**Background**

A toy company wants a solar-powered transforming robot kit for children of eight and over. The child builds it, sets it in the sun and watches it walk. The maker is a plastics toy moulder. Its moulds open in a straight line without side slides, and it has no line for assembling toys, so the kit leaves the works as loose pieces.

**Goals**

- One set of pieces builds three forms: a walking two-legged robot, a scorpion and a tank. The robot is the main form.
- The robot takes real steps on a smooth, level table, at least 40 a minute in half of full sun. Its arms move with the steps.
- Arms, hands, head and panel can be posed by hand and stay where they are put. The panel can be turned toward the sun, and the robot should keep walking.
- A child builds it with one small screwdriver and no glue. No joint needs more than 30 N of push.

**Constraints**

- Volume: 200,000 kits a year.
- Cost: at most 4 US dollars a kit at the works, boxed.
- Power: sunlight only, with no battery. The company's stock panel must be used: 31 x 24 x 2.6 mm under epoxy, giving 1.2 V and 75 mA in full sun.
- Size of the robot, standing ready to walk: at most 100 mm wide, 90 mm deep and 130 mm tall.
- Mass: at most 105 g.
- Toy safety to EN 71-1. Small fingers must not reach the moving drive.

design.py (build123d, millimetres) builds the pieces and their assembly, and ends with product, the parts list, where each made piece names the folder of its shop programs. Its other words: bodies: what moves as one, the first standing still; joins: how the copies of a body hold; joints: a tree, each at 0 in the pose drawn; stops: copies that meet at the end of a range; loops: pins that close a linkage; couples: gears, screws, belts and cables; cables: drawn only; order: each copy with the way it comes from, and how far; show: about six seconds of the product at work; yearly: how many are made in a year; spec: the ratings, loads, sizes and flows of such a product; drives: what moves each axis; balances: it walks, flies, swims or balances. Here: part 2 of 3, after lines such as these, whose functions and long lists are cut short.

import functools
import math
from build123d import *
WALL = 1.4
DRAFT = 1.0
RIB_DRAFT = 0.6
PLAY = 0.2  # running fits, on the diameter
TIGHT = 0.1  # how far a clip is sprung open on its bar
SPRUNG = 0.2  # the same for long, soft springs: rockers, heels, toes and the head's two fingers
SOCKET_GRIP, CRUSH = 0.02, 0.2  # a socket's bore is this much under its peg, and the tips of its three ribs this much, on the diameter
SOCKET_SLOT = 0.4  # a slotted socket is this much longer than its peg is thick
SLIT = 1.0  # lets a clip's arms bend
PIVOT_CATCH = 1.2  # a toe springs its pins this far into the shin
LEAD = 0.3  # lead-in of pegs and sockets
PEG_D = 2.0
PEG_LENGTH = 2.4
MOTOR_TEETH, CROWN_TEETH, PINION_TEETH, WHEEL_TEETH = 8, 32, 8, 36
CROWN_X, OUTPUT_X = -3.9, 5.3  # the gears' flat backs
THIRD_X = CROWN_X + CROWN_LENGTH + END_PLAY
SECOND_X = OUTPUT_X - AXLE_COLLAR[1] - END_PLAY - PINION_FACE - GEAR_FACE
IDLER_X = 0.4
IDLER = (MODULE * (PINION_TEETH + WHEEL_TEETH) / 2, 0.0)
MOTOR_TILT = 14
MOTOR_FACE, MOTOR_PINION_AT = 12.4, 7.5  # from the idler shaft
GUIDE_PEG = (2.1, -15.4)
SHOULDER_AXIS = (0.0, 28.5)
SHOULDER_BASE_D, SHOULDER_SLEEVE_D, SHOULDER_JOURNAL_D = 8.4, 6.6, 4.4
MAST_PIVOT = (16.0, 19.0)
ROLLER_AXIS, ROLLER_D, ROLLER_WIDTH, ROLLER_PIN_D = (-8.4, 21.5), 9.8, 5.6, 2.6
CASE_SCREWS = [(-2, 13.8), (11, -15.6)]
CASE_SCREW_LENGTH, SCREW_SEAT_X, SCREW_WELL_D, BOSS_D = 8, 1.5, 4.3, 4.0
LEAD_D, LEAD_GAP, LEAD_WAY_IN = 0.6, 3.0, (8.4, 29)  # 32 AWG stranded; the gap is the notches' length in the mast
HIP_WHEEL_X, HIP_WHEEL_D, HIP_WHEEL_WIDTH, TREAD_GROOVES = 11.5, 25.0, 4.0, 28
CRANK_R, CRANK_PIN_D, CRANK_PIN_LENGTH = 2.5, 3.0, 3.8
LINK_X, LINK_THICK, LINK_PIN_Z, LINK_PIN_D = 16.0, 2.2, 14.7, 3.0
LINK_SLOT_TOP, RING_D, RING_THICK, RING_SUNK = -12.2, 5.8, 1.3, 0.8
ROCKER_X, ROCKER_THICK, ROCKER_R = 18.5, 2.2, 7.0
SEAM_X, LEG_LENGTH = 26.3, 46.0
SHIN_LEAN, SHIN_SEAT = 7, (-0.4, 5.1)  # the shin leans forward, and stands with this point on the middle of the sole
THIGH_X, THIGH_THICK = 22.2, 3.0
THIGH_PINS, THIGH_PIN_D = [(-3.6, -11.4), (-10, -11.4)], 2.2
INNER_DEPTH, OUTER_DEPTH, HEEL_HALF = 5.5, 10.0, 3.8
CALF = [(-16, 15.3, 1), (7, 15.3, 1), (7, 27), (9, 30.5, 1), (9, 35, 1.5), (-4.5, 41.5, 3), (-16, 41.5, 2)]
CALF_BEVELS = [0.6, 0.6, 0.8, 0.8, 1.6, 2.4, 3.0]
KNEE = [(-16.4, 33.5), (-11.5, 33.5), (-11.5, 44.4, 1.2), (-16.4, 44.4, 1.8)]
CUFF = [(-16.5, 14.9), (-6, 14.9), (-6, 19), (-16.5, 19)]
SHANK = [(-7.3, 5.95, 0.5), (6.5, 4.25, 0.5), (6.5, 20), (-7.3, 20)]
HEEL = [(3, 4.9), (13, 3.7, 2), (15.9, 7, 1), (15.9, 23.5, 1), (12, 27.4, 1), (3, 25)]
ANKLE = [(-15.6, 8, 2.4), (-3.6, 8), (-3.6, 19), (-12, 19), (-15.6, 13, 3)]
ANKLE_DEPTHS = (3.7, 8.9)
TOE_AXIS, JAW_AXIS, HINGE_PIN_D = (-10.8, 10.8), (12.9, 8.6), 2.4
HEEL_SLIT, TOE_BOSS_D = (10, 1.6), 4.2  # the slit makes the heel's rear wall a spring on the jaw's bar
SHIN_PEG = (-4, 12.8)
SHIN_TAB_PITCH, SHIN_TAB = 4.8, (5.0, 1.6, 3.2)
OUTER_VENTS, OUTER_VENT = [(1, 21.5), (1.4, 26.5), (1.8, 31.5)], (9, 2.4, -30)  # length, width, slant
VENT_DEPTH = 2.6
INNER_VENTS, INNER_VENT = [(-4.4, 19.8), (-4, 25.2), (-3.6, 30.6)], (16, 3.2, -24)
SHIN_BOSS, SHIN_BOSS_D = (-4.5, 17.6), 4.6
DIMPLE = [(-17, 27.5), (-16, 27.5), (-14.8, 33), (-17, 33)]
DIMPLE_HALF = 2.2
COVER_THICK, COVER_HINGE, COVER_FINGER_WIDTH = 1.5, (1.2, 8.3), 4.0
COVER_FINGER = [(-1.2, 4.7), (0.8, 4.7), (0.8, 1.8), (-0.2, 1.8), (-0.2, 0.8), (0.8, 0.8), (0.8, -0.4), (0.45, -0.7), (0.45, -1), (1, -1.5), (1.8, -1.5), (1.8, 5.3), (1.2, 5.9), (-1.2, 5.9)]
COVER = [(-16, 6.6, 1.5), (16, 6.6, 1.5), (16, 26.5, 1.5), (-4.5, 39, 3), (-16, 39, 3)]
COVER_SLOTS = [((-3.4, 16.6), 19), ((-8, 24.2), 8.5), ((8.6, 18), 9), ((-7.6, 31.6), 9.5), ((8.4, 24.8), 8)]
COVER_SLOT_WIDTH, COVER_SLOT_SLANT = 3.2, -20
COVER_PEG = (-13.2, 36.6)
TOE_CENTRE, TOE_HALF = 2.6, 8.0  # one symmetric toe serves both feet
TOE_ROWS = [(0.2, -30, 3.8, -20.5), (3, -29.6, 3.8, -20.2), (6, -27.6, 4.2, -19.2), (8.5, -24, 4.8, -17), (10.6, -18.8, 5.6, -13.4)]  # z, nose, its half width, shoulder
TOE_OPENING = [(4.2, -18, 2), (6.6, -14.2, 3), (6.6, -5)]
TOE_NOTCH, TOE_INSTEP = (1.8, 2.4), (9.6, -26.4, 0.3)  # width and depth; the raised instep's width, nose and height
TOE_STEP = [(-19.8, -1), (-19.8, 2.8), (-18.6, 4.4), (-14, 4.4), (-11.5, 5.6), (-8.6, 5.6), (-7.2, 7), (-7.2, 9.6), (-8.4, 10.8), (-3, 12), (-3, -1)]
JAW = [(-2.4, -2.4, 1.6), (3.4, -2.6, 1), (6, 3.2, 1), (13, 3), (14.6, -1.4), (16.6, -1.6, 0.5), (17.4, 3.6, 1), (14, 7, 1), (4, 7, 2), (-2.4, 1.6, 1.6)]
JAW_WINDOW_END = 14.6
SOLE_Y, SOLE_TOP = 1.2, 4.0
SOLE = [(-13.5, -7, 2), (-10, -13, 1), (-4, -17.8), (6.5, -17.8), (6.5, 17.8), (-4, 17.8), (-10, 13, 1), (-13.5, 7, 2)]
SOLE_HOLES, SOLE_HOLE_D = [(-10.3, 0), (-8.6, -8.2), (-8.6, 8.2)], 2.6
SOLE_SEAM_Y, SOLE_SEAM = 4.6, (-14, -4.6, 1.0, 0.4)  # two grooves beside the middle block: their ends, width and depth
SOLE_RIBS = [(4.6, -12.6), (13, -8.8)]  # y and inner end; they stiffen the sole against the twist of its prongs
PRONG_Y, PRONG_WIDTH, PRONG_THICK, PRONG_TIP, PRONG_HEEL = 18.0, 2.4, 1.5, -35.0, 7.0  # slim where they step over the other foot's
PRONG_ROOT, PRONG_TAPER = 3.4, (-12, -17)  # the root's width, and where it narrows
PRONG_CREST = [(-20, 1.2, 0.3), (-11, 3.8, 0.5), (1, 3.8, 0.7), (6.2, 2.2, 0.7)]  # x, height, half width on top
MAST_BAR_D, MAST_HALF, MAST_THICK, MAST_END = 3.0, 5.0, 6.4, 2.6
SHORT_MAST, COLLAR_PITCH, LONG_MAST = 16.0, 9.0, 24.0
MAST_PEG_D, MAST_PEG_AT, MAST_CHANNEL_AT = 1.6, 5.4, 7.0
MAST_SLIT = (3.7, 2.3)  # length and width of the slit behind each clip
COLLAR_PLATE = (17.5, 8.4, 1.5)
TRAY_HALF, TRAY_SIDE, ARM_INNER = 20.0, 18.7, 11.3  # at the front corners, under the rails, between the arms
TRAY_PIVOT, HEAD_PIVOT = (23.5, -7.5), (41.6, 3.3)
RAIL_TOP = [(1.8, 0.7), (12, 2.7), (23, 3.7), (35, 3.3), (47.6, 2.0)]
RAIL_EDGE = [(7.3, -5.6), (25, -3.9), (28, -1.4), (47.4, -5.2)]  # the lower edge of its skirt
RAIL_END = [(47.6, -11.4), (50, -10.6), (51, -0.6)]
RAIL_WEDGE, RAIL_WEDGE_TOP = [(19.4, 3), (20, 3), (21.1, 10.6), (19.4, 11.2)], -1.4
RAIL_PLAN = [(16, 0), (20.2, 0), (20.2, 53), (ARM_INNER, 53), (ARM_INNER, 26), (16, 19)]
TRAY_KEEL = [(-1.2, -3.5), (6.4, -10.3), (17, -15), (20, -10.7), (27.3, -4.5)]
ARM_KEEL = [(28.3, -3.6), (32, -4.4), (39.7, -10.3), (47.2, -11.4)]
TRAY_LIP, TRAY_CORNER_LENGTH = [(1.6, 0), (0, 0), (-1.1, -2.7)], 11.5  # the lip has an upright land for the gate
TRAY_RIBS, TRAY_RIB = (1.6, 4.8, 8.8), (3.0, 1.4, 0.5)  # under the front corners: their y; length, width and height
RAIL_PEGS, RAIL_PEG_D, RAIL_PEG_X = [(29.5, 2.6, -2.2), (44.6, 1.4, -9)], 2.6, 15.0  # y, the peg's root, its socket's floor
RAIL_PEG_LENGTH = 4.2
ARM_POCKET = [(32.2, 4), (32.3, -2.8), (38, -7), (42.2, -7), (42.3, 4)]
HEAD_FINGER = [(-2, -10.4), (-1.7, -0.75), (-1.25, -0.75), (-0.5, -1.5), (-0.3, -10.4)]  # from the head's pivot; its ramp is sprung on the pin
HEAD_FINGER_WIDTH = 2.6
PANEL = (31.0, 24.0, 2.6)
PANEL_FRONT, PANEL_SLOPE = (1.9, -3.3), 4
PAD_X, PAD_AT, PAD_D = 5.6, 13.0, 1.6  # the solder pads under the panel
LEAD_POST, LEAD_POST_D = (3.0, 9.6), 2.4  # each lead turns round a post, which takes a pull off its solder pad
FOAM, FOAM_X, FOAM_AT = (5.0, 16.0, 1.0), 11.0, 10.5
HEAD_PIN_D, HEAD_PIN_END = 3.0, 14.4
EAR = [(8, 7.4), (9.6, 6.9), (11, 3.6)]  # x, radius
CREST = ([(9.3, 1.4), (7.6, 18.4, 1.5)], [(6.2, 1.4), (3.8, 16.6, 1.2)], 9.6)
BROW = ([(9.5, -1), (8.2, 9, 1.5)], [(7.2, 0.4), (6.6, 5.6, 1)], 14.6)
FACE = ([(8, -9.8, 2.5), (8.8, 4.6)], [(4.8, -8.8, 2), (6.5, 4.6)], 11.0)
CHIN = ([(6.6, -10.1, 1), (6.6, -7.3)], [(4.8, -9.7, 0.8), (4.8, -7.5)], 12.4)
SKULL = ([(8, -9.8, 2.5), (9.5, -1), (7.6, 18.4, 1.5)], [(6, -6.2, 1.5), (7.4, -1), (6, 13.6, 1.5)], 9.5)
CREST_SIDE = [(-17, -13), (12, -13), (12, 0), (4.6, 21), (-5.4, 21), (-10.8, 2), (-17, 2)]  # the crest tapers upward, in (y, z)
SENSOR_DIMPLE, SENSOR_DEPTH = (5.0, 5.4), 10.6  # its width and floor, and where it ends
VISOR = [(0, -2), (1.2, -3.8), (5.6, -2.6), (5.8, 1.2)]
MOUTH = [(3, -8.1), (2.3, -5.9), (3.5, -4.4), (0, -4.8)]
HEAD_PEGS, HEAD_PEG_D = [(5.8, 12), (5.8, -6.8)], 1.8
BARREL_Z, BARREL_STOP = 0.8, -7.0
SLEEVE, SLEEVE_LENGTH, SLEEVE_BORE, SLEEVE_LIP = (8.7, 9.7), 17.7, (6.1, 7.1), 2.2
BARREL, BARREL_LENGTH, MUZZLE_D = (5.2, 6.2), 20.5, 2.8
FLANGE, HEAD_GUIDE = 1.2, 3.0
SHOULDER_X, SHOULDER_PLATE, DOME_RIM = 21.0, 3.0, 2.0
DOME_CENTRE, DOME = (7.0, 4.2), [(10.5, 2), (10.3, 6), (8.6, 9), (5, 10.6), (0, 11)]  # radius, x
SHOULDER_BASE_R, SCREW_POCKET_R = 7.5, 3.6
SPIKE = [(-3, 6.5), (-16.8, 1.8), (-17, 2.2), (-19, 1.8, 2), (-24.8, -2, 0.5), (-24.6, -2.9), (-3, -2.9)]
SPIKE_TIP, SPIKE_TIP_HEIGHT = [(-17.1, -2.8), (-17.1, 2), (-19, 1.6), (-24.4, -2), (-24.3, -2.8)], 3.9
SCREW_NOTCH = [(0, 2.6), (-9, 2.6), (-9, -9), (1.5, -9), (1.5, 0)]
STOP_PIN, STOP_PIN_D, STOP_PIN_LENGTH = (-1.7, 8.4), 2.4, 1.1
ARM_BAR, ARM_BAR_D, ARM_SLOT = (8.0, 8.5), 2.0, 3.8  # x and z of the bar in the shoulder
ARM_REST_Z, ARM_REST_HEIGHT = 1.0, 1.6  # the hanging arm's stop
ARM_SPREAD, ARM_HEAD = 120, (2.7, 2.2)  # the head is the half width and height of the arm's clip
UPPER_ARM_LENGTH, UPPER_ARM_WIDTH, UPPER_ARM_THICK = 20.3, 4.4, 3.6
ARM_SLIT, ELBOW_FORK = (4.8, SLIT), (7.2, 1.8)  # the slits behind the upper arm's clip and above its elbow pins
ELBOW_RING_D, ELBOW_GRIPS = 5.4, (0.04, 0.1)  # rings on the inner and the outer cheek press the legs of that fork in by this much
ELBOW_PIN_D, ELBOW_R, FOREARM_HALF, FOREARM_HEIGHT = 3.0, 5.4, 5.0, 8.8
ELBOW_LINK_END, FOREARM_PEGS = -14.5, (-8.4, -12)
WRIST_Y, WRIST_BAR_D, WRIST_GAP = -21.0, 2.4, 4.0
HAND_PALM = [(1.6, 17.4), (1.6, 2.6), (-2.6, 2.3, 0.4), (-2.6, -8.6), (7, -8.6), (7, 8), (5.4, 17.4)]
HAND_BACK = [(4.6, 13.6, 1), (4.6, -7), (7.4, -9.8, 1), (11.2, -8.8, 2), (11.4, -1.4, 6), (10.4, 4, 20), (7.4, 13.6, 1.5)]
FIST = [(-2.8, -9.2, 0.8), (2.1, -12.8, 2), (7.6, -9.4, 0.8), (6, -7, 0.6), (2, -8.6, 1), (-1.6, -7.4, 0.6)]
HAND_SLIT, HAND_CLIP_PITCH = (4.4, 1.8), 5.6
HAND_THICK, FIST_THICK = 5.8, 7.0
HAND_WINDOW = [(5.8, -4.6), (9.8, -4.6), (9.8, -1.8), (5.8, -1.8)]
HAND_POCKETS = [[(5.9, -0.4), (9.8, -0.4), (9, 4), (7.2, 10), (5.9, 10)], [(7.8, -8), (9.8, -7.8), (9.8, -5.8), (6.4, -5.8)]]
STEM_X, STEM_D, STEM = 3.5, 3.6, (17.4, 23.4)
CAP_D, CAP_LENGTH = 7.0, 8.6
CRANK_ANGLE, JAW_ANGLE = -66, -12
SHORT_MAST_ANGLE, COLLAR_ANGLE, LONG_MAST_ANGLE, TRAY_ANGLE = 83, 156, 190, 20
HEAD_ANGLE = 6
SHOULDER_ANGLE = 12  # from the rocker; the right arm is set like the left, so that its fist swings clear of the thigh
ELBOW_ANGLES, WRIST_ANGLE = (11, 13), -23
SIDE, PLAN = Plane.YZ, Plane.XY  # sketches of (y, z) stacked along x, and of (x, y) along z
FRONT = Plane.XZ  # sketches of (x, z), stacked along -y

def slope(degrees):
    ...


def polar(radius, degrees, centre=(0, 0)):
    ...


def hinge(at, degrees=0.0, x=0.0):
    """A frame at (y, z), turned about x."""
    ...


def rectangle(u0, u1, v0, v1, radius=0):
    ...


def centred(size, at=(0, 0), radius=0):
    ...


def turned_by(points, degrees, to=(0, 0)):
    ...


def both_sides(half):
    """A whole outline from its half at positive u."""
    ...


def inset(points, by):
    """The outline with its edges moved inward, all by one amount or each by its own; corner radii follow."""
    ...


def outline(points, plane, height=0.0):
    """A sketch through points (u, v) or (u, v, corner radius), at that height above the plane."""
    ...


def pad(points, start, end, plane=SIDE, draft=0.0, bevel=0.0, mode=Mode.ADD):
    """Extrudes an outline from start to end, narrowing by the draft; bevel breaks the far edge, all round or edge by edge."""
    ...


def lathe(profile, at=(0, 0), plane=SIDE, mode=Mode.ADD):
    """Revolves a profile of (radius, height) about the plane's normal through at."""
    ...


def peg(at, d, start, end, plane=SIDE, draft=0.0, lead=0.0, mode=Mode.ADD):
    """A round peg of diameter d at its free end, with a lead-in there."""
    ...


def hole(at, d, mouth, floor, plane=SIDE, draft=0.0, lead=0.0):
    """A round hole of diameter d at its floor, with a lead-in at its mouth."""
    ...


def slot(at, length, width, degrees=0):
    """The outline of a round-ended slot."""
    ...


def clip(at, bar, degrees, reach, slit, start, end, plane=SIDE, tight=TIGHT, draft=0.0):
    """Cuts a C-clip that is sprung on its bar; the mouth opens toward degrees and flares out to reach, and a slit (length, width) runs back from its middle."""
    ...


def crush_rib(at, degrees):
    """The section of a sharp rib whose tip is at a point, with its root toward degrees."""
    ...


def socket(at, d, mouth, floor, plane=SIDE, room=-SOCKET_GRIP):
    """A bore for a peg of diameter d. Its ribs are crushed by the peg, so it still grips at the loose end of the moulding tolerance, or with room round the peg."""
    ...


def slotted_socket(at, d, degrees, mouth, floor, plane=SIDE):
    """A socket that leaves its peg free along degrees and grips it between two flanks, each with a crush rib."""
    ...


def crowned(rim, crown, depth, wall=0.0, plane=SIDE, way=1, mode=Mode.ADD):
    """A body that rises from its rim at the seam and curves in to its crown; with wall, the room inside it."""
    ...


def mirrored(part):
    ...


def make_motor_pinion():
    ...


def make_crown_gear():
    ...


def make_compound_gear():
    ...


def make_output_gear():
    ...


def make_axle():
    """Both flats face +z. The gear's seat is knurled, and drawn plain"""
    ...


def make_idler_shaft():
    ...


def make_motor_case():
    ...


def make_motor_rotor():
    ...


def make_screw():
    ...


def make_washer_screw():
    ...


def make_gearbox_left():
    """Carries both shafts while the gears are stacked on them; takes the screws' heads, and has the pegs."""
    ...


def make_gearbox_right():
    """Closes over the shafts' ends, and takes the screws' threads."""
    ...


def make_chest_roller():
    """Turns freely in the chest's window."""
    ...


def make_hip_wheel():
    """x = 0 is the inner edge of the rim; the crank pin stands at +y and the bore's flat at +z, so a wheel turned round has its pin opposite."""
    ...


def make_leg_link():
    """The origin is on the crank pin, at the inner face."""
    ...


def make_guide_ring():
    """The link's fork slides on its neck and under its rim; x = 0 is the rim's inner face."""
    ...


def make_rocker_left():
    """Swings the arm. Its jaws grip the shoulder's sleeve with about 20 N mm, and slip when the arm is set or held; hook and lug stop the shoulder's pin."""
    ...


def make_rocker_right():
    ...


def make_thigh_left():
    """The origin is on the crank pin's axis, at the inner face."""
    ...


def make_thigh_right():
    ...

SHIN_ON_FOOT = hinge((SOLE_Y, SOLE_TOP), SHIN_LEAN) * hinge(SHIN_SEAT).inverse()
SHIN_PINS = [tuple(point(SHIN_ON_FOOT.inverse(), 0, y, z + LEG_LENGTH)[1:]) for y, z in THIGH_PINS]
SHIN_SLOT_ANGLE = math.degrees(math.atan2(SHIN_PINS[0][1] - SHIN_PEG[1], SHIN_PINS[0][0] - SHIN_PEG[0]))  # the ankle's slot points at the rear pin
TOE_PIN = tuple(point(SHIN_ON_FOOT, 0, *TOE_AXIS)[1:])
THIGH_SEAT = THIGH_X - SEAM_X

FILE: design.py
@functools.cache
def shin_body(outer, wall=0.0):
    """A half shin as one solid toward +x, or the room that lies a wall inside it."""
    depth = (OUTER_DEPTH if outer else INNER_DEPTH) - wall
    with BuildPart() as body:
        pad(inset(CALF, wall), 0, depth, draft=DRAFT, bevel=[b * (1 - wall / 4) for b in CALF_BEVELS] if outer else 0.8 - wall / 2)
        pad(inset(SHANK, wall), 0, depth - 3 * outer, draft=DRAFT, bevel=[2.4, 2.4, 0.3, 0.3] if outer else 0.3)
        pad(inset(KNEE, wall), 0, INNER_DEPTH - 0.4 - wall, draft=DRAFT, bevel=[0.2, 0.4, 1.8 - wall, 0.7] if wall < 1 else 0)
        pad(inset(ANKLE, wall), 0, ANKLE_DEPTHS[outer] - wall, draft=DRAFT, bevel=[0.4, 0.4, 0.4, 1.7 - wall, 1.7 - wall])
        pad(inset(HEEL, wall), 0, HEEL_HALF - wall, draft=DRAFT, bevel=0.4)
    return body.part


@functools.cache
def shin_recesses(outer):
    """What the core forms in the outside of a half shin: the dimple, and the way in for the thigh."""
    with BuildPart() as recesses:
        pad(DIMPLE, 0, DIMPLE_HALF)
        if not outer:
            pad(rectangle(KNEE[1][0], 4.6, 35, 46), 0, INNER_DEPTH - WALL, draft=DRAFT)
    return recesses.part


def shin_half(outer):
    """All that the inner and the outer half share, drawn toward +x."""
    with BuildPart() as ribs:
        pad(rectangle(DIMPLE[0][0], DIMPLE[2][0] + WALL, DIMPLE[0][1] + 1, DIMPLE[2][1] + 1), 0, OUTER_DEPTH, draft=-RIB_DRAFT)
        if outer:
            pad(slot(SHIN_PEG, BOSS_D + SOCKET_SLOT, BOSS_D, SHIN_SLOT_ANGLE), 0, OUTER_DEPTH, draft=-RIB_DRAFT)
        else:
            peg(SHIN_PEG, BOSS_D, OUTER_DEPTH, 0, draft=RIB_DRAFT)
    with BuildPart() as half:
        add(shin_body(outer))
        pad(CUFF, 0, (OUTER_DEPTH - 0.2) if outer else INNER_DEPTH - 0.3, draft=DRAFT, bevel=[0.1, 0.1, 0.1, 2.8 if outer else 0.6])
        add(shin_body(outer, WALL), mode=Mode.SUBTRACT)
        add(ribs.part & shin_body(outer, WALL / 2))
        add(shin_recesses(outer), mode=Mode.SUBTRACT)
        hole(TOE_AXIS, HINGE_PIN_D + PLAY / 2, ANKLE_DEPTHS[outer], ANKLE_DEPTHS[outer] - WALL)
        clip(JAW_AXIS, HINGE_PIN_D, -90, JAW_AXIS[1] - HEEL[1][1], HEEL_SLIT, 0, HEEL_HALF, tight=SPRUNG)
        y, (width, thick, length) = SHIN_TAB_PITCH / 2 * (1 if outer else -1), SHIN_TAB  # each half has one of the sole's two tabs
        for top, start in ((0.8, 0), (-0.1, -width / 2)):
            pad(turned_by(rectangle(y - thick / 2, y + thick / 2, -length, top, LEAD), -SHIN_LEAN, SHIN_SEAT), start, width / 2)
    return half.part


def make_outer_shin_left():
    """The rear socket locates the inner half, the ankle's slot keeps it from turning, and the front socket grips by its ribs alone."""
    (rear, front), mouth, floor = SHIN_PINS, THIGH_SEAT + THIGH_THICK, PEG_LENGTH + 0.4
    with BuildPart() as posts:
        for at in SHIN_PINS:
            peg(at, THIGH_PIN_D + 2, OUTER_DEPTH, 0, draft=RIB_DRAFT)
        pad(turned_by(rectangle(0, 5, -1.7, 1.7), 64, SHIN_PINS[0]), 0, OUTER_DEPTH, draft=-RIB_DRAFT)  # ties the rear post to the wall
    with BuildPart() as half:
        add(shin_half(True))
        add(posts.part & shin_body(True, WALL / 2))
        peg(rear, THIGH_PIN_D + 1.8, 0, mouth, draft=2 * DRAFT)
        socket(rear, THIGH_PIN_D, mouth, floor)
        peg(front, THIGH_PIN_D + 1.8 + PLAY, 0, mouth)
        socket(front, THIGH_PIN_D, mouth, floor, room=PLAY)
        slotted_socket(SHIN_PEG, PEG_D, SHIN_SLOT_ANGLE, 0, floor)
        for at in OUTER_VENTS:
            pad(slot(at, *OUTER_VENT), OUTER_DEPTH - VENT_DEPTH, OUTER_DEPTH, mode=Mode.SUBTRACT)
        peg(SHIN_BOSS, SHIN_BOSS_D, OUTER_DEPTH - WALL, OUTER_DEPTH + 1.4, lead=LEAD)
        hole(SHIN_BOSS, SHIN_BOSS_D - 2, OUTER_DEPTH + 1.4, OUTER_DEPTH)
    return half.part


def make_outer_shin_right():
    return mirrored(make_outer_shin_left())


def finger_window():
    """The way through the inner shin's wall for the core that forms the underside of the cover's finger."""
    (y, z), half = COVER_HINGE, COVER_FINGER_WIDTH / 2
    return rectangle(y - half, y + half, z + min(v for _, v in COVER_FINGER), z + COVER_FINGER[0][1])


def make_inner_shin_right():
    y, z = COVER_HINGE
    with BuildPart() as half:
        add(shin_half(False))
        for at in SHIN_PINS:
            peg(at, THIGH_PIN_D, INNER_DEPTH - WALL, -PEG_LENGTH, lead=LEAD)
        peg(SHIN_PEG, PEG_D, 0, -PEG_LENGTH, lead=LEAD)
        for at in INNER_VENTS:
            pad(slot(at, *INNER_VENT), INNER_DEPTH - WALL, INNER_DEPTH, mode=Mode.SUBTRACT)
        pad(finger_window(), INNER_DEPTH - WALL, INNER_DEPTH, mode=Mode.SUBTRACT)
        pad(turned_by(COVER_FINGER, 0, (INNER_DEPTH + COVER_THICK / 2, z)), -y - COVER_FINGER_WIDTH / 2, -y + COVER_FINGER_WIDTH / 2, FRONT)
        socket(COVER_PEG, PEG_D, INNER_DEPTH, INNER_DEPTH - 2)
    return half.part


def make_inner_shin_left():
    return mirrored(make_inner_shin_right())


def make_shin_cover_right():
    """Rolls on its rounded foot, whose middle is a bar under the shin's finger, and is held shut by a peg. x = 0 lies on the shin."""
    (y, z), r, notch = COVER_HINGE, COVER_THICK / 2, (COVER_FINGER_WIDTH + PLAY) / 2
    with BuildPart() as cover:
        pad(COVER, 0, COVER_THICK, bevel=0.5)
        pad(rectangle(0, COVER_THICK, z - r, 50, r - 0.02), -20, 20, FRONT, mode=Mode.INTERSECT)
        for at, length in COVER_SLOTS:
            pad(slot(at, length, COVER_SLOT_WIDTH, COVER_SLOT_SLANT), 0, COVER_THICK, mode=Mode.SUBTRACT)
        pad(slot((1, 32), 22, 6, 90), COVER_THICK - 0.3, COVER_THICK, mode=Mode.SUBTRACT)
        pad(rectangle(y - notch, y + notch, 0, z + COVER_FINGER[-1][1] + PLAY), 0, COVER_THICK, mode=Mode.SUBTRACT)
        peg((r, z), COVER_THICK - 0.02, -y - notch - 1, -y + notch + 1, FRONT)
        peg(COVER_PEG, PEG_D, 0, -1.6, lead=LEAD)
    return cover.part


def make_shin_cover_left():
    return mirrored(make_shin_cover_right())


def toe_body(wall=0.0, mode=Mode.ADD):
    """The toe as one solid about its own middle, or the room that lies a wall inside it and runs out at the top and the rear."""
    sections = []
    for z, nose, tip, shoulder in TOE_ROWS:
        half = TOE_HALF - z * slope(1.5 * DRAFT)
        plan = both_sides([(tip, nose, 4), (half, shoulder, 9), (half, -6)])
        lean = 1 + z / 9
        sections.append(outline(inset(plan, [wall * (1 + lean) / 2, wall * 0.9, -wall, wall * 0.9, wall * (1 + lean) / 2, wall * lean]), PLAN, z))
    return loft(sections, mode=mode)


def make_toe():
    """A shell over the ankle; its walls spring apart to let its two pins into the shin, and then press their bosses on it."""
    ankle, (width, nose, proud) = sum(ANKLE_DEPTHS) / 2, TOE_INSTEP
    with BuildPart() as instep:
        toe_body(-proud)
        pad(rectangle(-width / 2, width / 2, nose, -10, width / 2 - 0.2), TOE_ROWS[1][0], TOE_ROWS[-1][0] + 1, PLAN, draft=DRAFT, mode=Mode.INTERSECT)
    with BuildPart() as toe:
        toe_body()
        add(instep.part)
        toe_body(WALL, Mode.SUBTRACT)
        pad(both_sides(TOE_OPENING), TOE_ROWS[-2][0], TOE_ROWS[-1][0] + 1, PLAN, mode=Mode.SUBTRACT)
        pad(slot((0, TOE_OPENING[0][1]), 2 * TOE_NOTCH[1], TOE_NOTCH[0], 90), TOE_ROWS[2][0], TOE_ROWS[-1][0] + 1, PLAN, mode=Mode.SUBTRACT)
        pad(TOE_STEP, -TOE_HALF - 1, TOE_HALF + 1, mode=Mode.SUBTRACT)
        for way in (1, -1):
            peg(TOE_PIN, TOE_BOSS_D, way * (TOE_HALF - 0.8), way * (ankle - SPRUNG / 2))
            peg(TOE_PIN, HINGE_PIN_D, way * ankle, way * (ankle - PIVOT_CATCH), lead=0.2)
    return toe.part


def make_jaw():
    """The spur behind the heel; a closed frame whose bar clips into the heel. The origin is in the middle of the bar."""
    low, high = min(p[1] for p in JAW) - 0.2, max(p[1] for p in JAW) + 0.2
    inner, outer = HEEL_HALF + 0.1, HEEL_HALF + 1.45
    with BuildPart() as jaw:
        pad(JAW, -outer - 1, outer + 1)
        pad(rectangle(-outer, outer, -4, 20), low, high, PLAN, draft=RIB_DRAFT, mode=Mode.INTERSECT)
        pad(rectangle(-inner, inner, -4, JAW_WINDOW_END), low, high, PLAN, draft=-RIB_DRAFT, mode=Mode.SUBTRACT)
        peg((0, 0), HINGE_PIN_D, -inner - 0.5, inner + 0.5)
    return jaw.part


def make_sole():
    """The prongs point to -x; the origin lies under the shin's two tabs."""
    tabs = [(0, -SHIN_TAB_PITCH / 2), (0, SHIN_TAB_PITCH / 2)]
    side = [(PRONG_ROOT / 2, PRONG_HEEL, 1), (PRONG_ROOT / 2, PRONG_TAPER[0]), (PRONG_WIDTH / 2, PRONG_TAPER[1]), (PRONG_WIDTH / 2, PRONG_TIP, 1)]
    start, end, groove, deep = SOLE_SEAM
    with BuildPart() as sole:
        pad(SOLE, 0, SOLE_TOP, PLAN, draft=DRAFT, bevel=1.0)
        pad(inset(SOLE, WALL + 0.3), 0, SOLE_TOP - WALL, PLAN, draft=DRAFT, bevel=0.6, mode=Mode.SUBTRACT)
        pad(centred((SHIN_TAB[0] + 2.4, 9)), SOLE_TOP - 0.5, 0, PLAN, draft=DRAFT)
        for way in (1, -1):
            for y, x in SOLE_RIBS:
                pad(rectangle(x, PRONG_HEEL - WALL, way * y - WALL / 2, way * y + WALL / 2), SOLE_TOP - WALL, 0, PLAN, draft=DRAFT)
            pad([(x, way * PRONG_Y + u, *radius) for u, x, *radius in both_sides(side)], 0, PRONG_THICK, PLAN, bevel=0.6)
            loft([outline([(way * PRONG_Y + u, v) for u, v in both_sides([(top + 0.3 * (z - 0.5), 0.5), (top, z)])], SIDE, x) for x, z, top in PRONG_CREST], ruled=True)
            pad(rectangle(start, end, way * SOLE_SEAM_Y - groove / 2, way * SOLE_SEAM_Y + groove / 2), SOLE_TOP - deep, SOLE_TOP, PLAN, mode=Mode.SUBTRACT)
            pad(slot((0, way * 9.2), 5, 1.6), 0, SOLE_TOP, PLAN, mode=Mode.SUBTRACT)
        for at in SOLE_HOLES:
            hole(at, SOLE_HOLE_D, SOLE_TOP, SOLE_TOP - WALL - 0.5, PLAN)
        for at in tabs:
            pad(centred((SHIN_TAB[0] + PLAY / 2, SHIN_TAB[1] - SOCKET_GRIP), at), 0, SOLE_TOP, PLAN, mode=Mode.SUBTRACT)
            for x, way in ((-1.5, 1), (1.5, 1), (0, -1)):
                pad(crush_rib((x, at[1] + way * (SHIN_TAB[1] - CRUSH) / 2), way * 90), 0, SOLE_TOP - LEAD, PLAN)
    return sole.part


# ---------------------------------------------------------------- mast
def lead_notches(length):
    """The leads' ways into a mast link and out of it."""
    first, last = MAST_CHANNEL_AT, length - MAST_CHANNEL_AT
    gap = min(LEAD_GAP, last - first)
    return [rectangle(first, first + gap, 0, -MAST_THICK if length == LONG_MAST else MAST_THICK), rectangle(last - gap, last, 0, -MAST_THICK)]


def mast_half(length, pegs):
    """The half toward +x, from its first bar along y to its second; the leads run in its channel."""
    half, channel = MAST_THICK / 2, (MAST_CHANNEL_AT, length - MAST_CHANNEL_AT)
    with BuildPart() as link:
        pad(rectangle(-MAST_END, length + MAST_END, -half, half, 1.2), 0, MAST_HALF, draft=DRAFT, bevel=0.4)
        pad(rectangle(*channel, 1.1 - half, half - 1.1), 0, MAST_HALF - WALL, draft=DRAFT, mode=Mode.SUBTRACT)
        pad(slot((length / 2, 0), length - 2 * MAST_CHANNEL_AT + 4, 2.2), MAST_HALF - 0.3, MAST_HALF, mode=Mode.SUBTRACT)
        for notch in lead_notches(length):
            pad(notch, 0, 2 * LEAD_D, mode=Mode.SUBTRACT)
        for y, way in ((0, 180), (length, 0)):
            clip((y, 0), MAST_BAR_D, way, MAST_END, MAST_SLIT, 0, MAST_HALF, draft=RIB_DRAFT)
        for y, room in ((MAST_PEG_AT, -SOCKET_GRIP), (length - MAST_PEG_AT, PLAY)):  # the second socket grips by its ribs alone
            if pegs:
                peg((y, 0), MAST_PEG_D, 0, -PEG_LENGTH, lead=LEAD)
            else:
                socket((y, 0), MAST_PEG_D, 0, PEG_LENGTH + 0.4, room=room)
    return link.part


def make_short_mast_left():
    return mast_half(SHORT_MAST, True)


def make_short_mast_right():
    return mirrored(mast_half(SHORT_MAST, False))


def make_long_mast_left():
    return mast_half(LONG_MAST, True)


def make_long_mast_right():
    return mirrored(mast_half(LONG_MAST, False))


def make_mast_collar():
    """Two bars between two cheeks; the origin is on the first bar."""
    length, height, thick = COLLAR_PLATE
    inner, middle = MAST_HALF + PLAY / 2, COLLAR_PITCH / 2
    with BuildPart() as collar:
        for x in (inner + thick / 2, -inner - thick / 2):
            for way in (1, -1):
                pad(centred((thick, length), (x, middle)), 0, way * (height / 2 + 0.5), PLAN, draft=DRAFT)
        pad(centred((length + 0.2, height), (middle, 0), 1.6), -10, 10, mode=Mode.INTERSECT)
        for y in (0, COLLAR_PITCH):
            peg((y, 0), MAST_BAR_D, -inner - 0.5, inner + 0.5)
    return collar.part


# ---------------------------------------------------------------- tray and rails: y from the front edge, z square to the rails
PANEL_PLANE = Plane((0, *PANEL_FRONT), (1, 0, 0), (0, *polar(1, 90 + PANEL_SLOPE)))  # the panel's underside
RAIL_UNDER = [(y, z - WALL) for y, z in RAIL_TOP]


def tray_plan(start, end, half):
    """Trims to the tray's plan, a pan with two arms, drafted from start toward end."""
    pad(both_sides([(half, -10), (half, 60), (ARM_INNER, 60), (ARM_INNER, TRAY_KEEL[-1][0] + 0.2)]), start, end, PLAN, draft=RIB_DRAFT, mode=Mode.INTERSECT)


@functools.cache
def tray_channel(end):
    """The gap for the mast, from its bar up or down to end."""
    y, z = TRAY_PIVOT
    with BuildPart() as channel:
        pad(rectangle(-MAST_HALF - PLAY / 2, MAST_HALF + PLAY / 2, y - 5, 30), z, end, PLAN, draft=-RIB_DRAFT)
    return channel.part


@functools.cache
def tray_room(wall=WALL):
    """The well under the panel."""
    keel = inset([*TRAY_KEEL, (TRAY_KEEL[-1][0] + 0.2, 10), (TRAY_KEEL[0][0], 10)], wall)
    with BuildPart() as room:
        pad(keel, -TRAY_HALF, TRAY_HALF)
        pad(rectangle(wall - TRAY_SIDE, TRAY_SIDE - wall, wall + 0.2, 30), 4, -16, PLAN, draft=RIB_DRAFT, mode=Mode.INTERSECT)
    return room.part


@functools.cache
def finger_room(way):
    """Opens an arm's pocket toward the head, round the finger that presses on the head's pin."""
    (_, floor), (rear, _) = ARM_POCKET[2:4]
    with BuildPart() as room:
        pad(rectangle(way * (ARM_INNER - 1), way * RAIL_PEG_X, HEAD_PIVOT[0] + HEAD_FINGER[0][0] - 1.2, rear - 0.05), floor, 5, PLAN, draft=-RIB_DRAFT)
    return room.part


def make_tray():
    y, z = TRAY_PIVOT
    rear = RAIL_EDGE[-1][0] - 0.1
    ledge = [(v, w - 0.1) for v, w in RAIL_EDGE]  # the rails' skirts come down to it
    with BuildPart() as keel:
        pad([*TRAY_KEEL[:-1], *ARM_KEEL, *reversed(ledge), *TRAY_LIP], -TRAY_HALF - 1, TRAY_HALF + 1)
    with BuildPart() as corners:
        add(keel.part)
        pad(rectangle(-TRAY_HALF - 0.2, TRAY_HALF + 0.2, -10, TRAY_CORNER_LENGTH), 0.5, -16, PLAN, draft=RIB_DRAFT, mode=Mode.INTERSECT)
    with BuildPart() as upper:
        pad([*((v, w - 0.3) for v, w in ledge[:-1]), (rear, ledge[-1][1] - 0.3), (rear - 0.15, RAIL_UNDER[-1][1] + 0.03), *RAIL_UNDER[-2::-1]], -TRAY_HALF, TRAY_HALF)
        tray_plan(-7, 4, TRAY_SIDE + 0.05)
    with BuildPart() as seats:
        for x in (-FOAM_X, FOAM_X):
            pad(centred((FOAM[0] + 0.8, FOAM[1] + 4), (x, FOAM_AT + 1)), 0, -16, PLAN, draft=-RIB_DRAFT)
        pad(rectangle(-MAST_HALF - 1.6, MAST_HALF + 1.6, y - 6.5, y + 3), -3, -16, PLAN, draft=-RIB_DRAFT)
        pad(centred((60, 80)), -FOAM[2], 10, PANEL_PLANE, mode=Mode.SUBTRACT)
    with BuildPart() as posts:
        for way in (1, -1):
            peg((way * LEAD_POST[0], LEAD_POST[1]), LEAD_POST_D, -16, PANEL_FRONT[1] + 0.2, PLAN, draft=RIB_DRAFT, lead=LEAD)
    with BuildPart() as ribs:
        length, width, height = TRAY_RIB
        with BuildPart(mode=Mode.PRIVATE) as skin:
            pad([*((v, w - height) for v, w in TRAY_KEEL[:3]), *((v, w + WALL / 2) for v, w in TRAY_KEEL[2::-1])], -TRAY_HALF, TRAY_HALF)
        for x, at in both_sides([(TRAY_HALF - 0.3 - length / 2, at) for at in TRAY_RIBS]):
            pad(centred((length, width), (x, at)), -3, -16, PLAN, draft=RIB_DRAFT)
        add(skin.part, mode=Mode.INTERSECT)
    with BuildPart() as pocket:
        pad(ARM_POCKET, -3, 3)
        pad(centred((4.7, 100)), 5, -16, PLAN, draft=RIB_DRAFT, mode=Mode.INTERSECT)
    with BuildPart() as finger:
        pad(HEAD_FINGER, -HEAD_FINGER_WIDTH, HEAD_FINGER_WIDTH)
        pad(centred((HEAD_FINGER_WIDTH, 10)), 0, -11, PLAN, draft=-RIB_DRAFT, mode=Mode.INTERSECT)
    with BuildPart() as tray:
        add(keel.part)
        tray_plan(0.5, -16, TRAY_HALF - 0.4)
        add(corners.part)
        add(upper.part)
        add(tray_room(), mode=Mode.SUBTRACT)
        pad(rectangle(-ARM_INNER - 0.2, ARM_INNER + 0.2, y, 28), -1.8, 5, PLAN, draft=-RIB_DRAFT, mode=Mode.SUBTRACT)
        add([seats.part & tray_room(WALL / 2), posts.part & tray_room(WALL / 2), ribs.part])
        add([tray_channel(4), tray_channel(-16)], mode=Mode.SUBTRACT)
        peg(TRAY_PIVOT, MAST_BAR_D, -MAST_HALF - 1, MAST_HALF + 1)
        for way in (1, -1):
            pad(slot((way * FOAM_X, FOAM_AT + 0.5), FOAM[1] - 2, FOAM[0] - 1.8, 90), -5.4, -16, PLAN, draft=-RIB_DRAFT, mode=Mode.SUBTRACT)
            add([Pos(way * RAIL_PEG_X, 0, 0) * pocket.part, finger_room(way)], mode=Mode.SUBTRACT)
            for at, root, floor in RAIL_PEGS:
                tip = root - RAIL_PEG_LENGTH - 0.4
                hole((way * RAIL_PEG_X, at), RAIL_PEG_D + PLAY, 3, tip + 2.8, PLAN, draft=RIB_DRAFT)
                socket((way * RAIL_PEG_X, at), RAIL_PEG_D, tip + 2.9, tip, PLAN)
                hole((way * RAIL_PEG_X, at), RAIL_PEG_D - 0.5, tip + 0.1, floor, PLAN, draft=RIB_DRAFT)
            add(Pos(way * (ARM_INNER + 0.3 + HEAD_FINGER_WIDTH / 2), *HEAD_PIVOT) * finger.part)
    return tray.part


def rail_notch():
    """Takes the head's pin, which the tray's finger presses up and back into it, and the finger's tip."""
    (y, z), d, (u, v) = HEAD_PIVOT, HEAD_PIN_D + PLAY / 2, HEAD_FINGER[1]
    with BuildPart() as notch:
        pad(slot((y - PLAY / 8, z - 2 - PLAY / 8), d + 4, d, 90), ARM_INNER - 1, HEAD_PIN_END + PLAY)
        pad(rectangle(y + u - 0.3, y, z - 4, z + v + 0.1), ARM_INNER - 1, HEAD_PIN_END + PLAY)
    return notch.part


def rail_room(wall=WALL):
    """Under the rail's flange, inside its skirt."""
    top = [(y, z - wall) for y, z in RAIL_TOP]
    with BuildPart() as room:
        pad([(-1, top[0][1]), *top[:-1], (RAIL_END[0][0] - 0.1 + WALL - wall, top[-1][1]), (RAIL_END[0][0] + 0.1 + WALL - wall, -13), (-1, -13)], 5, 25)
        pad(rectangle(0, TRAY_SIDE + 0.2 + WALL - wall, -5, 60), -13, 4, PLAN, draft=RIB_DRAFT, mode=Mode.INTERSECT)
    return room.part


def make_rail_left():
    y, z = HEAD_PIVOT
    with BuildPart() as rail:
        pad(RAIL_PLAN, -13, 8, PLAN, draft=RIB_DRAFT)
        pad(RAIL_WEDGE, -6, RAIL_WEDGE_TOP, PLAN, draft=RIB_DRAFT)
        pad([(RAIL_TOP[0][0], 0), *RAIL_EDGE, *RAIL_END, RAIL_TOP[-1], *((*p, 60) for p in RAIL_TOP[-2:0:-1]), RAIL_TOP[0]], 5, 25, mode=Mode.INTERSECT)
        add(rail_room(), mode=Mode.SUBTRACT)
        pad([(y - 2.9, z - 1.6), (y + 2.9, z - 1.8), (y + 2.8, z + 2.8, 2.6), (y - 2.8, z + 2.8, 2.6)], ARM_INNER + 0.2, HEAD_PIN_END + 1.6, bevel=0.5)
        add(rail_notch(), mode=Mode.SUBTRACT)
        for at, root, _ in RAIL_PEGS:
            peg((RAIL_PEG_X, at), RAIL_PEG_D, root, root - RAIL_PEG_LENGTH, PLAN, lead=LEAD)
    return rail.part


def make_rail_right():
    return mirrored(make_rail_left())


def make_solar_panel():
    """A cell under clear resin; the origin is the middle of its lower front edge."""
    width, length, thick = PANEL
    with BuildPart() as panel:
        with Locations((0, length / 2, thick / 2)):
            Box(width, length, thick)
        fillet(panel.edges().group_by(Axis.Z)[-1], 1.0)
        for x in (PAD_X, -PAD_X):
            peg((x, PAD_AT), PAD_D, 0, -LEAD_D - 0.2, PLAN, lead=LEAD)
    return panel.part


def make_foam_strip():
    with BuildPart() as strip:
        with BuildSketch():
            RectangleRounded(*FOAM[:2], 0.5)
        extrude(amount=FOAM[2])
    return strip.part


# ---------------------------------------------------------------- head
def head_swell(swell, wall, way):
    rim, crown, depth = swell
    crowned(both_sides(rim), both_sides(crown), depth, wall, FRONT, way)

@functools.cache
def head_body(way, wall=0.0):
    """The front (way 1) or the back (way -1) of the head as one solid, or the room that lies a wall inside it."""
    with BuildPart() as body:
        head_swell(CREST if way > 0 else SKULL, wall, way)
        pad(inset(CREST_SIDE, wall), -12, 12, mode=Mode.INTERSECT)
        if way > 0:
            head_swell(BROW, wall, way)
            head_swell(FACE, wall, way)
    return body.part


def head_half(way):
    with BuildPart() as ears:
        lathe([(0, -EAR[-1][0]), *((r, -x) for x, r in reversed(EAR)), *((r, x) for x, r in EAR), (0, EAR[-1][0])])
        pad(centred((30, 30)), 0, way * 10, FRONT, mode=Mode.INTERSECT)
    with BuildPart() as bosses:
        for x, z in both_sides(HEAD_PEGS):
            peg((x, z), HEAD_PEG_D + 2, way * 18, 0, FRONT, draft=RIB_DRAFT)
        if way > 0:
            pad(rectangle(-0.6, 0.6, -12, 7), -BARREL_STOP, 18, FRONT, draft=-RIB_DRAFT)  # the barrel's stop
            pad(rectangle(-SENSOR_DIMPLE[0] / 2 - 1, SENSOR_DIMPLE[0] / 2 + 1, SENSOR_DIMPLE[1] - 1.2, 12), 7.6, 18, FRONT, draft=-RIB_DRAFT)
        else:
            pad(centred((20, SLEEVE[1] + 2.4), (0, BARREL_Z)), HEAD_GUIDE - SKULL[2], -12, FRONT)
    with BuildPart() as half:
        add(head_body(way))
        add(ears.part)
        if way > 0:
            head_swell(CHIN, 0, way)
        add(head_body(way, WALL), mode=Mode.SUBTRACT)
        add(bosses.part & head_body(way, WALL / 2))
    return half.part


def make_head_front():
    with BuildPart() as front:
        add(head_half(1))
        pad(both_sides(VISOR), FACE[2] - 0.8, FACE[2] + 1, FRONT, bevel=0.3)
        pad(both_sides(MOUTH), FACE[2] - 0.5, FACE[2] + 0.6, FRONT, bevel=0.2)
        pad(rectangle(-SENSOR_DIMPLE[0] / 2, SENSOR_DIMPLE[0] / 2, SENSOR_DIMPLE[1], 12), SENSOR_DEPTH, BROW[2], FRONT, draft=-2 * DRAFT, mode=Mode.SUBTRACT)
        for at in both_sides(HEAD_PEGS):
            socket(at, HEAD_PEG_D, 0, PEG_LENGTH + 0.4, FRONT)
        hole((0, 0), HEAD_PIN_D + PLAY, -HEAD_PIN_END, HEAD_PIN_END)
    return front.part


def make_head_back():
    with BuildPart() as back:
        add(head_half(-1))
        for way in (1, -1):
            peg((0, 0), HEAD_PIN_D, way * (EAR[0][0] + 0.6), way * HEAD_PIN_END, lead=LEAD)
        for at in both_sides(HEAD_PEGS):
            peg(at, HEAD_PEG_D, 0, PEG_LENGTH, FRONT, lead=LEAD)
        pad(centred(SLEEVE, (0, BARREL_Z), 0.6), HEAD_GUIDE - SKULL[2], -12, FRONT, mode=Mode.SUBTRACT)
    return back.part


def make_barrel_sleeve():
    """From its flange at y = 0 to its mouth."""
    lip = SLEEVE_LENGTH - SLEEVE_LIP
    with BuildPart() as sleeve:
        pad(centred([s - PLAY for s in SLEEVE], radius=0.8), 0, -SLEEVE_LENGTH, FRONT, draft=0.5, bevel=LEAD)
        pad(centred((SLEEVE[0] + 1.4, SLEEVE[1] - 2)), 0, -FLANGE, FRONT)
        pad(centred((1.0, SLEEVE[1] + TIGHT)), 0, LEAD - SLEEVE_LENGTH, FRONT)  # friction ribs
        pad(centred([s + 0.25 for s in SLEEVE_BORE], radius=0.3), 0, -lip, FRONT, draft=0.5, mode=Mode.SUBTRACT)
        pad(centred(BARREL, radius=0.3), -lip, -SLEEVE_LENGTH, FRONT, mode=Mode.SUBTRACT)
    return sleeve.part


def make_barrel():
    """From its flange at y = 0 to its muzzle."""
    with BuildPart() as barrel:
        pad(centred([s - PLAY for s in BARREL], radius=0.6), 0, -BARREL_LENGTH, FRONT, draft=0.5, bevel=LEAD)
        pad(centred([s - 0.1 for s in SLEEVE_BORE], radius=0.6), 0, -FLANGE, FRONT)
        pad(centred((BARREL[0] + TIGHT, 1.0)), 0, LEAD - BARREL_LENGTH, FRONT)  # friction ribs, on the sides: they press on those walls of the sleeve that the head leaves free
        pad(centred([s - 2.3 for s in BARREL], radius=0.4), 0, WALL - BARREL_LENGTH, FRONT, draft=0.6, mode=Mode.SUBTRACT)
        peg((0, 0.8), MUZZLE_D, -BARREL_LENGTH, -BARREL_LENGTH - 1.8, FRONT, lead=LEAD)
    return barrel.part


# ---------------------------------------------------------------- arm
def arm_slot(grow=0.0):
    y = DOME_CENTRE[0]
    return rectangle(y - ARM_SLOT / 2 - grow, y + ARM_SLOT / 2 + grow, -10, ARM_BAR[1] + 3.4 + grow)


@functools.cache
def dome_body(wall=0.0):
    """The shoulder's dome, or the room that lies a wall inside it and beside the screw's pocket."""
    y, z = DOME_CENTRE
    profile = [Vector(x - wall * (x - DOME_RIM) / (DOME[-1][1] - DOME_RIM), y + r * (1 - wall / DOME[0][0]), z) for r, x in DOME]
    foot = Vector(DOME_RIM, y, z)
    curve = Edge.make_spline(profile, [Vector(1, -slope(2), 0), Vector(0, -1, 0)])
    with BuildPart() as dome:
        revolve(Face(Wire([Edge.make_line(foot, profile[0]), curve, Edge.make_line(profile[-1], foot)])), Axis(foot, (1, 0, 0)))
        if wall:
            peg(DOME_CENTRE, 2 * (DOME[0][0] - wall), 0, DOME_RIM)
        floor = 0 if wall else SHOULDER_PLATE
        hole((0, 0), 2 * (SCREW_POCKET_R + wall), 12, floor, draft=DRAFT)
        pad(inset(SCREW_NOTCH, -wall), floor, 12, draft=-DRAFT, mode=Mode.SUBTRACT)
    return dome.part


@functools.cache
def shoulder_slot(end):
    """The slot for the upper arm, from its bar in or out to end."""
    with BuildPart() as cut:
        pad(arm_slot(), ARM_BAR[0], end, draft=-RIB_DRAFT)
    return cut.part


def make_shoulder_left():
    """Runs on the gearbox's journal, and is swung by the rocker on its sleeve. The origin is on the screw, at the plate's inner face."""
    y, (x, z) = DOME_CENTRE[0], ARM_BAR
    web = slot((STOP_PIN[0], STOP_PIN[1] - 1.3), STOP_PIN_D + 3.2, STOP_PIN_D + 0.6, 90)  # backs the stop pin
    with BuildPart() as room:
        add(dome_body(WALL))
        for rib in (arm_slot(WALL), web):
            pad(rib, 0, 12, draft=-RIB_DRAFT, mode=Mode.SUBTRACT)
    with BuildPart() as shoulder:
        add(dome_body())
        peg((0, 0), 2 * SHOULDER_BASE_R, 0, SHOULDER_PLATE, lead=0.5)
        pad(SPIKE, 0, SHOULDER_PLATE, bevel=0.3)
        pad(SPIKE_TIP, DOME_RIM, SPIKE_TIP_HEIGHT, bevel=LEAD)
        pad(web, 0, SHOULDER_PLATE - 0.4)
        add(room.part, mode=Mode.SUBTRACT)
        add([shoulder_slot(-1), shoulder_slot(12)], mode=Mode.SUBTRACT)
        pad(turned_by(rectangle(0, ARM_HEAD[0], -6, -1.5), ARM_SPREAD, ARM_BAR), -y - ARM_SLOT / 2, -y + ARM_SLOT / 2, FRONT, mode=Mode.SUBTRACT)  # the raised arm's stop
        peg((x, z), ARM_BAR_D, -y - ARM_SLOT / 2 - 0.5, -y + ARM_SLOT / 2 + 0.5, FRONT)
        pad(centred((ARM_SLOT + 1, ARM_REST_HEIGHT), (y, ARM_REST_Z)), x - UPPER_ARM_WIDTH / 2 - 2, x - UPPER_ARM_WIDTH / 2)
        peg(STOP_PIN, STOP_PIN_D, 0, -STOP_PIN_LENGTH, lead=LEAD, draft=RIB_DRAFT)
        peg((0, 0), SHOULDER_SLEEVE_D, 0, ROCKER_X - SHOULDER_X, lead=0.2)
        hole((0, 0), SHOULDER_JOURNAL_D + PLAY, ROCKER_X - SHOULDER_X, SHOULDER_PLATE, draft=RIB_DRAFT, lead=0.2)
    return shoulder.part


def make_shoulder_right():
    return mirrored(make_shoulder_left())


def make_upper_arm():
    """Hangs from its clip at the origin; the elbow's pins stand on the two springy legs of its fork, along x."""
    half, thick, elbow = UPPER_ARM_WIDTH / 2, UPPER_ARM_THICK / 2, -UPPER_ARM_LENGTH
    side = [(*ARM_HEAD, 0.8), (ARM_HEAD[0], -4.2, 2), (half, -6.2, 2), (half, elbow - 2.4)]
    with BuildPart() as arm:
        for way in (1, -1):
            pad(both_sides(side), 0, way * thick, FRONT, bevel=0.3)
        clip((0, 0), ARM_BAR_D, 90, side[0][1], ARM_SLIT, -thick, thick, FRONT)
        pad(slot((0, elbow), 2 * ELBOW_FORK[0], ELBOW_FORK[1], 90), -thick, thick, FRONT, mode=Mode.SUBTRACT)
        peg((0, elbow / 2 - 0.5), 3.2, 0, 0.6 - ARM_BAR[0], lead=LEAD)
        for way in (1, -1):
            peg((0, elbow), ELBOW_PIN_D, way * (half - 0.5), way * (FOREARM_HALF - 1.2), lead=0.2)
    return arm.part


def forearm_half(end, grip):
    """The half toward +x: a round cheek at the elbow, and a cored body that runs forward to end."""
    gap, half = UPPER_ARM_WIDTH / 2 + PLAY / 2, FOREARM_HEIGHT / 2
    with BuildPart() as link:
        pad(rectangle(end, -ELBOW_R - 0.4, -half, half), 0, FOREARM_HALF - 0.4, draft=DRAFT, bevel=[0.8, 0.2, 0.8, 1.8])
        pad(rectangle(-ELBOW_R - 3, 0, 0.1 - half, half - 0.1), gap, FOREARM_HALF - 0.5, bevel=0.5)
        peg((0, 0), 2 * ELBOW_R, gap, FOREARM_HALF, lead=0.9)
        peg((0, 0), ELBOW_RING_D, gap, UPPER_ARM_WIDTH / 2 - grip)
        hole((0, 0), ELBOW_PIN_D + PLAY / 2, UPPER_ARM_WIDTH / 2 - grip, FOREARM_HALF - 1, lead=0.2)
        for way in (1, -1):
            pad(rectangle(ELBOW_LINK_END + 1.2, -ELBOW_R - 1.6, way * 2, way * (half - 1.1)), 0, FOREARM_HALF - 2, mode=Mode.SUBTRACT)
    return link.part


def make_elbow_link():
    """The inner half of the forearm; it closes over the upper arm's pin."""
    with BuildPart() as link:
        add(forearm_half(ELBOW_LINK_END, ELBOW_GRIPS[0]))
        for y in FOREARM_PEGS:
            peg((y, 0), PEG_D, 0, -PEG_LENGTH, lead=LEAD)
    return mirrored(link.part)


def make_forearm():
    """The outer half, with the clevis for the hand; the origin is on the elbow's axis, at the seam."""
    half, root = FOREARM_HEIGHT / 2, ELBOW_LINK_END - 0.1
    plan = [(-4.6, root), (-4.6, WRIST_Y + 2, 2), (-1.6, WRIST_Y - 4, 1.6), (3, WRIST_Y - 4, 2.6), (3, root)]
    with BuildPart() as clevis:
        for way in (1, -1):
            pad(rectangle(WRIST_Y - 5, root + 1, -half, half), 0, way * 6, draft=DRAFT)
        pad(plan, -half, half, PLAN, mode=Mode.INTERSECT)
        for way in (1, -1):
            pad(rectangle(WRIST_Y - 6, root - 1.2, -WRIST_GAP / 2, WRIST_GAP / 2), 0, way * 6, draft=-DRAFT, mode=Mode.SUBTRACT)
    with BuildPart() as link:
        add(forearm_half(root - 0.6, ELBOW_GRIPS[1]))
        add(clevis.part)
        peg((0, WRIST_Y), WRIST_BAR_D, -half + 1, half - 1, PLAN)
        for y in FOREARM_PEGS:
            socket((y, 0), PEG_D, 0, PEG_LENGTH + 0.4)
    return link.part


def make_hand_left():
    """A fixed claw with a stem. The origin is in the clip that sits on the forearm's bar."""
    palm = (WRIST_GAP - PLAY) / 2
    with BuildPart() as hand:
        for way in (1, -1):
            pad(HAND_PALM, 0, way * palm, PLAN)
            pad(HAND_BACK, 0, way * HAND_THICK / 2, PLAN, bevel=0.6)
            pad(FIST, 0, way * FIST_THICK / 2, PLAN, draft=DRAFT, bevel=0.4)
        for y in (0, -HAND_CLIP_PITCH):
            clip((0, y), WRIST_BAR_D, 180, -HAND_PALM[2][0], HAND_SLIT, -palm, palm, PLAN)
        for y in (-HAND_CLIP_PITCH / 2, HAND_CLIP_PITCH / 2):  # frees both jaws of the wrist's clip
            pad(slot((0, y), 2 * HAND_SLIT[0], SLIT), -palm, palm, PLAN, mode=Mode.SUBTRACT)
        lathe([(0, -1), (1.1, -1, 1), (1.1, 9.4, 1), (0, 9.4)], (10.9, 0), FRONT)
        pad(HAND_WINDOW, -HAND_THICK, HAND_THICK, PLAN, mode=Mode.SUBTRACT)
        for pocket in HAND_POCKETS:
            pad(pocket, -HAND_THICK / 2, 0, PLAN, mode=Mode.SUBTRACT)
        peg((STEM_X, 0), STEM_D, -STEM[0] + 1, -STEM[1], FRONT, lead=LEAD)
    return hand.part


def make_hand_right():
    return mirrored(make_hand_left())


def make_cap():
    """Its mouth is at y = 0."""
    r = CAP_D / 2
    with BuildPart() as cap:
        lathe([(0, 0), (r, 0), (r - 0.15, -CAP_LENGTH, r - 0.5), (0, -CAP_LENGTH)], plane=FRONT)
        socket((0, 0), STEM_D, 0, STEM[0] - STEM[1] - 0.6, FRONT)
    return cap.part


# ---------------------------------------------------------------- where everything stands
def hanging(start, end):
    """The turn about x that points a frame's -z from start toward end."""
    return math.degrees(math.atan2(end[0] - start[0], start[1] - end[1]))


def meshed(pinion_angle, toward):
    """The turn of a wheel that lies in that direction from a pinion, so that their teeth meet."""
    pitch = 360 / PINION_TEETH
    off = (pinion_angle - toward + pitch / 2) % pitch - pitch / 2
    return toward + 180 - off * PINION_TEETH / WHEEL_TEETH + 180 / WHEEL_TEETH


SIDES = {"left": 1, "right": -1}
CRANK_PIN = {s: polar(s * CRANK_R, CRANK_ANGLE) for s in (1, -1)}
LEG_ANGLE = {s: hanging(CRANK_PIN[s], GUIDE_PEG) for s in (1, -1)}
LINK_PIN = {s: polar(LINK_PIN_Z, LEG_ANGLE[s] + 90, CRANK_PIN[s]) for s in (1, -1)}
TURN_ROUND = {1: Rot(0, 0, 0), -1: Rot(0, 0, 180)}
TURN_OVER = {1: Rot(0, 0, 0), -1: Rot(0, 180, 0)}

BODY = (hinge(CRANK_PIN[1], LEG_ANGLE[1]) * Pos(0, 0, -LEG_LENGTH)).inverse()  # the left sole lies on the floor
CROWN_ANGLE = 90 + MOTOR_TILT
SECOND_ANGLE = meshed(CROWN_ANGLE, 180)
THIRD_ANGLE = meshed(SECOND_ANGLE, 0)
OUTPUT_ANGLE = meshed(THIRD_ANGLE, 180)
MOTOR = BODY * hinge(IDLER, MOTOR_TILT)
HIP = {s: BODY * hinge(CRANK_PIN[s], LEG_ANGLE[s]) for s in (1, -1)}
FOOT = {s: HIP[s] * Pos(s * SEAM_X, 0, -LEG_LENGTH) for s in (1, -1)}
SHIN = {s: FOOT[s] * SHIN_ON_FOOT for s in (1, -1)}
ROCKER = {s: BODY * hinge(SHOULDER_AXIS, hanging(SHOULDER_AXIS, LINK_PIN[s]), s * ROCKER_X) for s in (1, -1)}
SHOULDER = {s: ROCKER[s] * hinge((0, 0), SHOULDER_ANGLE, s * (SHOULDER_X - ROCKER_X)) for s in (1, -1)}
UPPER_ARM = {s: SHOULDER[s] * Pos(s * ARM_BAR[0], DOME_CENTRE[0], ARM_BAR[1]) for s in (1, -1)}
FOREARM = {s: UPPER_ARM[s] * hinge((0, -UPPER_ARM_LENGTH), angle) for s, angle in zip((1, -1), ELBOW_ANGLES)}
HAND = {s: FOREARM[s] * Pos(0, WRIST_Y, 0) * Rot(0, 0, s * WRIST_ANGLE) for s in (1, -1)}
COLLAR_AT = polar(SHORT_MAST, SHORT_MAST_ANGLE, MAST_PIVOT)
LONG_MAST_AT = polar(COLLAR_PITCH, COLLAR_ANGLE, COLLAR_AT)
TRAY_AT = polar(LONG_MAST, LONG_MAST_ANGLE, LONG_MAST_AT)
SHORT = BODY * hinge(MAST_PIVOT, SHORT_MAST_ANGLE)
COLLAR = BODY * hinge(COLLAR_AT, COLLAR_ANGLE)
LONG = BODY * hinge(LONG_MAST_AT, LONG_MAST_ANGLE)
TRAY = BODY * hinge(TRAY_AT, TRAY_ANGLE) * hinge(TRAY_PIVOT).inverse()
PANEL_AT = TRAY * hinge(PANEL_FRONT, PANEL_SLOPE)
HEAD = TRAY * hinge(HEAD_PIVOT, HEAD_ANGLE - TRAY_ANGLE)
GUN = HEAD * Pos(0, BARREL_STOP, BARREL_Z)

if __name__ == "__main__":
    compound_gear, screw, washer_screw, foam_strip = make_compound_gear(), make_screw(), make_washer_screw(), make_foam_strip()
    hip_wheel, leg_link, guide_ring, toe, jaw, sole = make_hip_wheel(), make_leg_link(), make_guide_ring(), make_toe(), make_jaw(), make_sole()
    upper_arm, elbow_link, forearm, cap = make_upper_arm(), make_elbow_link(), make_forearm(), make_cap()
    ring_x = LINK_X + LINK_THICK - RING_SUNK + PLAY / 2
    assembly = Compound(children=[
        BODY * make_gearbox_right(),  # Gearbox right-1
        BODY * make_gearbox_left(),  # Gearbox left-1
        *[BODY * hinge(at, 0, SCREW_SEAT_X) * Rot(0, 90, 0) * screw for at in CASE_SCREWS],  # Screw
        MOTOR * Pos(0, 0, MOTOR_FACE) * make_motor_case(),  # Motor case-1
        MOTOR * Pos(0, 0, MOTOR_FACE) * make_motor_rotor(),  # Motor rotor-1
        MOTOR * Pos(0, 0, MOTOR_PINION_AT) * make_motor_pinion(),  # Motor pinion-1
        BODY * hinge(IDLER, 0, IDLER_X) * make_idler_shaft(),  # Idler shaft-1
        BODY * hinge(IDLER, CROWN_ANGLE, CROWN_X) * make_crown_gear(),  # Crown gear-1
        BODY * hinge((0, 0), SECOND_ANGLE, SECOND_X) * compound_gear,  # Compound gear-1
        BODY * hinge(IDLER, THIRD_ANGLE, THIRD_X) * compound_gear,  # Compound gear-2
        BODY * hinge((0, 0), OUTPUT_ANGLE, OUTPUT_X) * make_output_gear(),  # Output gear-1
        BODY * hinge((0, 0), CRANK_ANGLE) * make_axle(),  # Axle-1
        BODY * hinge(ROLLER_AXIS) * make_chest_roller(),  # Chest roller-1
        *[BODY * hinge((0, 0), CRANK_ANGLE, s * HIP_WHEEL_X) * TURN_ROUND[s] * hip_wheel for s in (1, -1)],  # Hip wheel
        *[HIP[s] * Pos(s * LINK_X, 0, 0) * TURN_ROUND[s] * leg_link for s in (1, -1)],  # Leg link
        *[BODY * hinge(GUIDE_PEG, 0, s * ring_x) * TURN_ROUND[s] * guide_ring for s in (1, -1)],  # Guide ring
        ROCKER[1] * make_rocker_left(),  # Rocker left-1
        ROCKER[-1] * make_rocker_right(),  # Rocker right-1
        HIP[1] * Pos(THIGH_X, 0, 0) * make_thigh_left(),  # Thigh left-1
        HIP[-1] * Pos(-THIGH_X, 0, 0) * make_thigh_right(),  # Thigh right-1
        SHIN[1] * make_inner_shin_left(),  # Inner shin left-1
        SHIN[-1] * make_inner_shin_right(),  # Inner shin right-1
        SHIN[1] * make_outer_shin_left(),  # Outer shin left-1
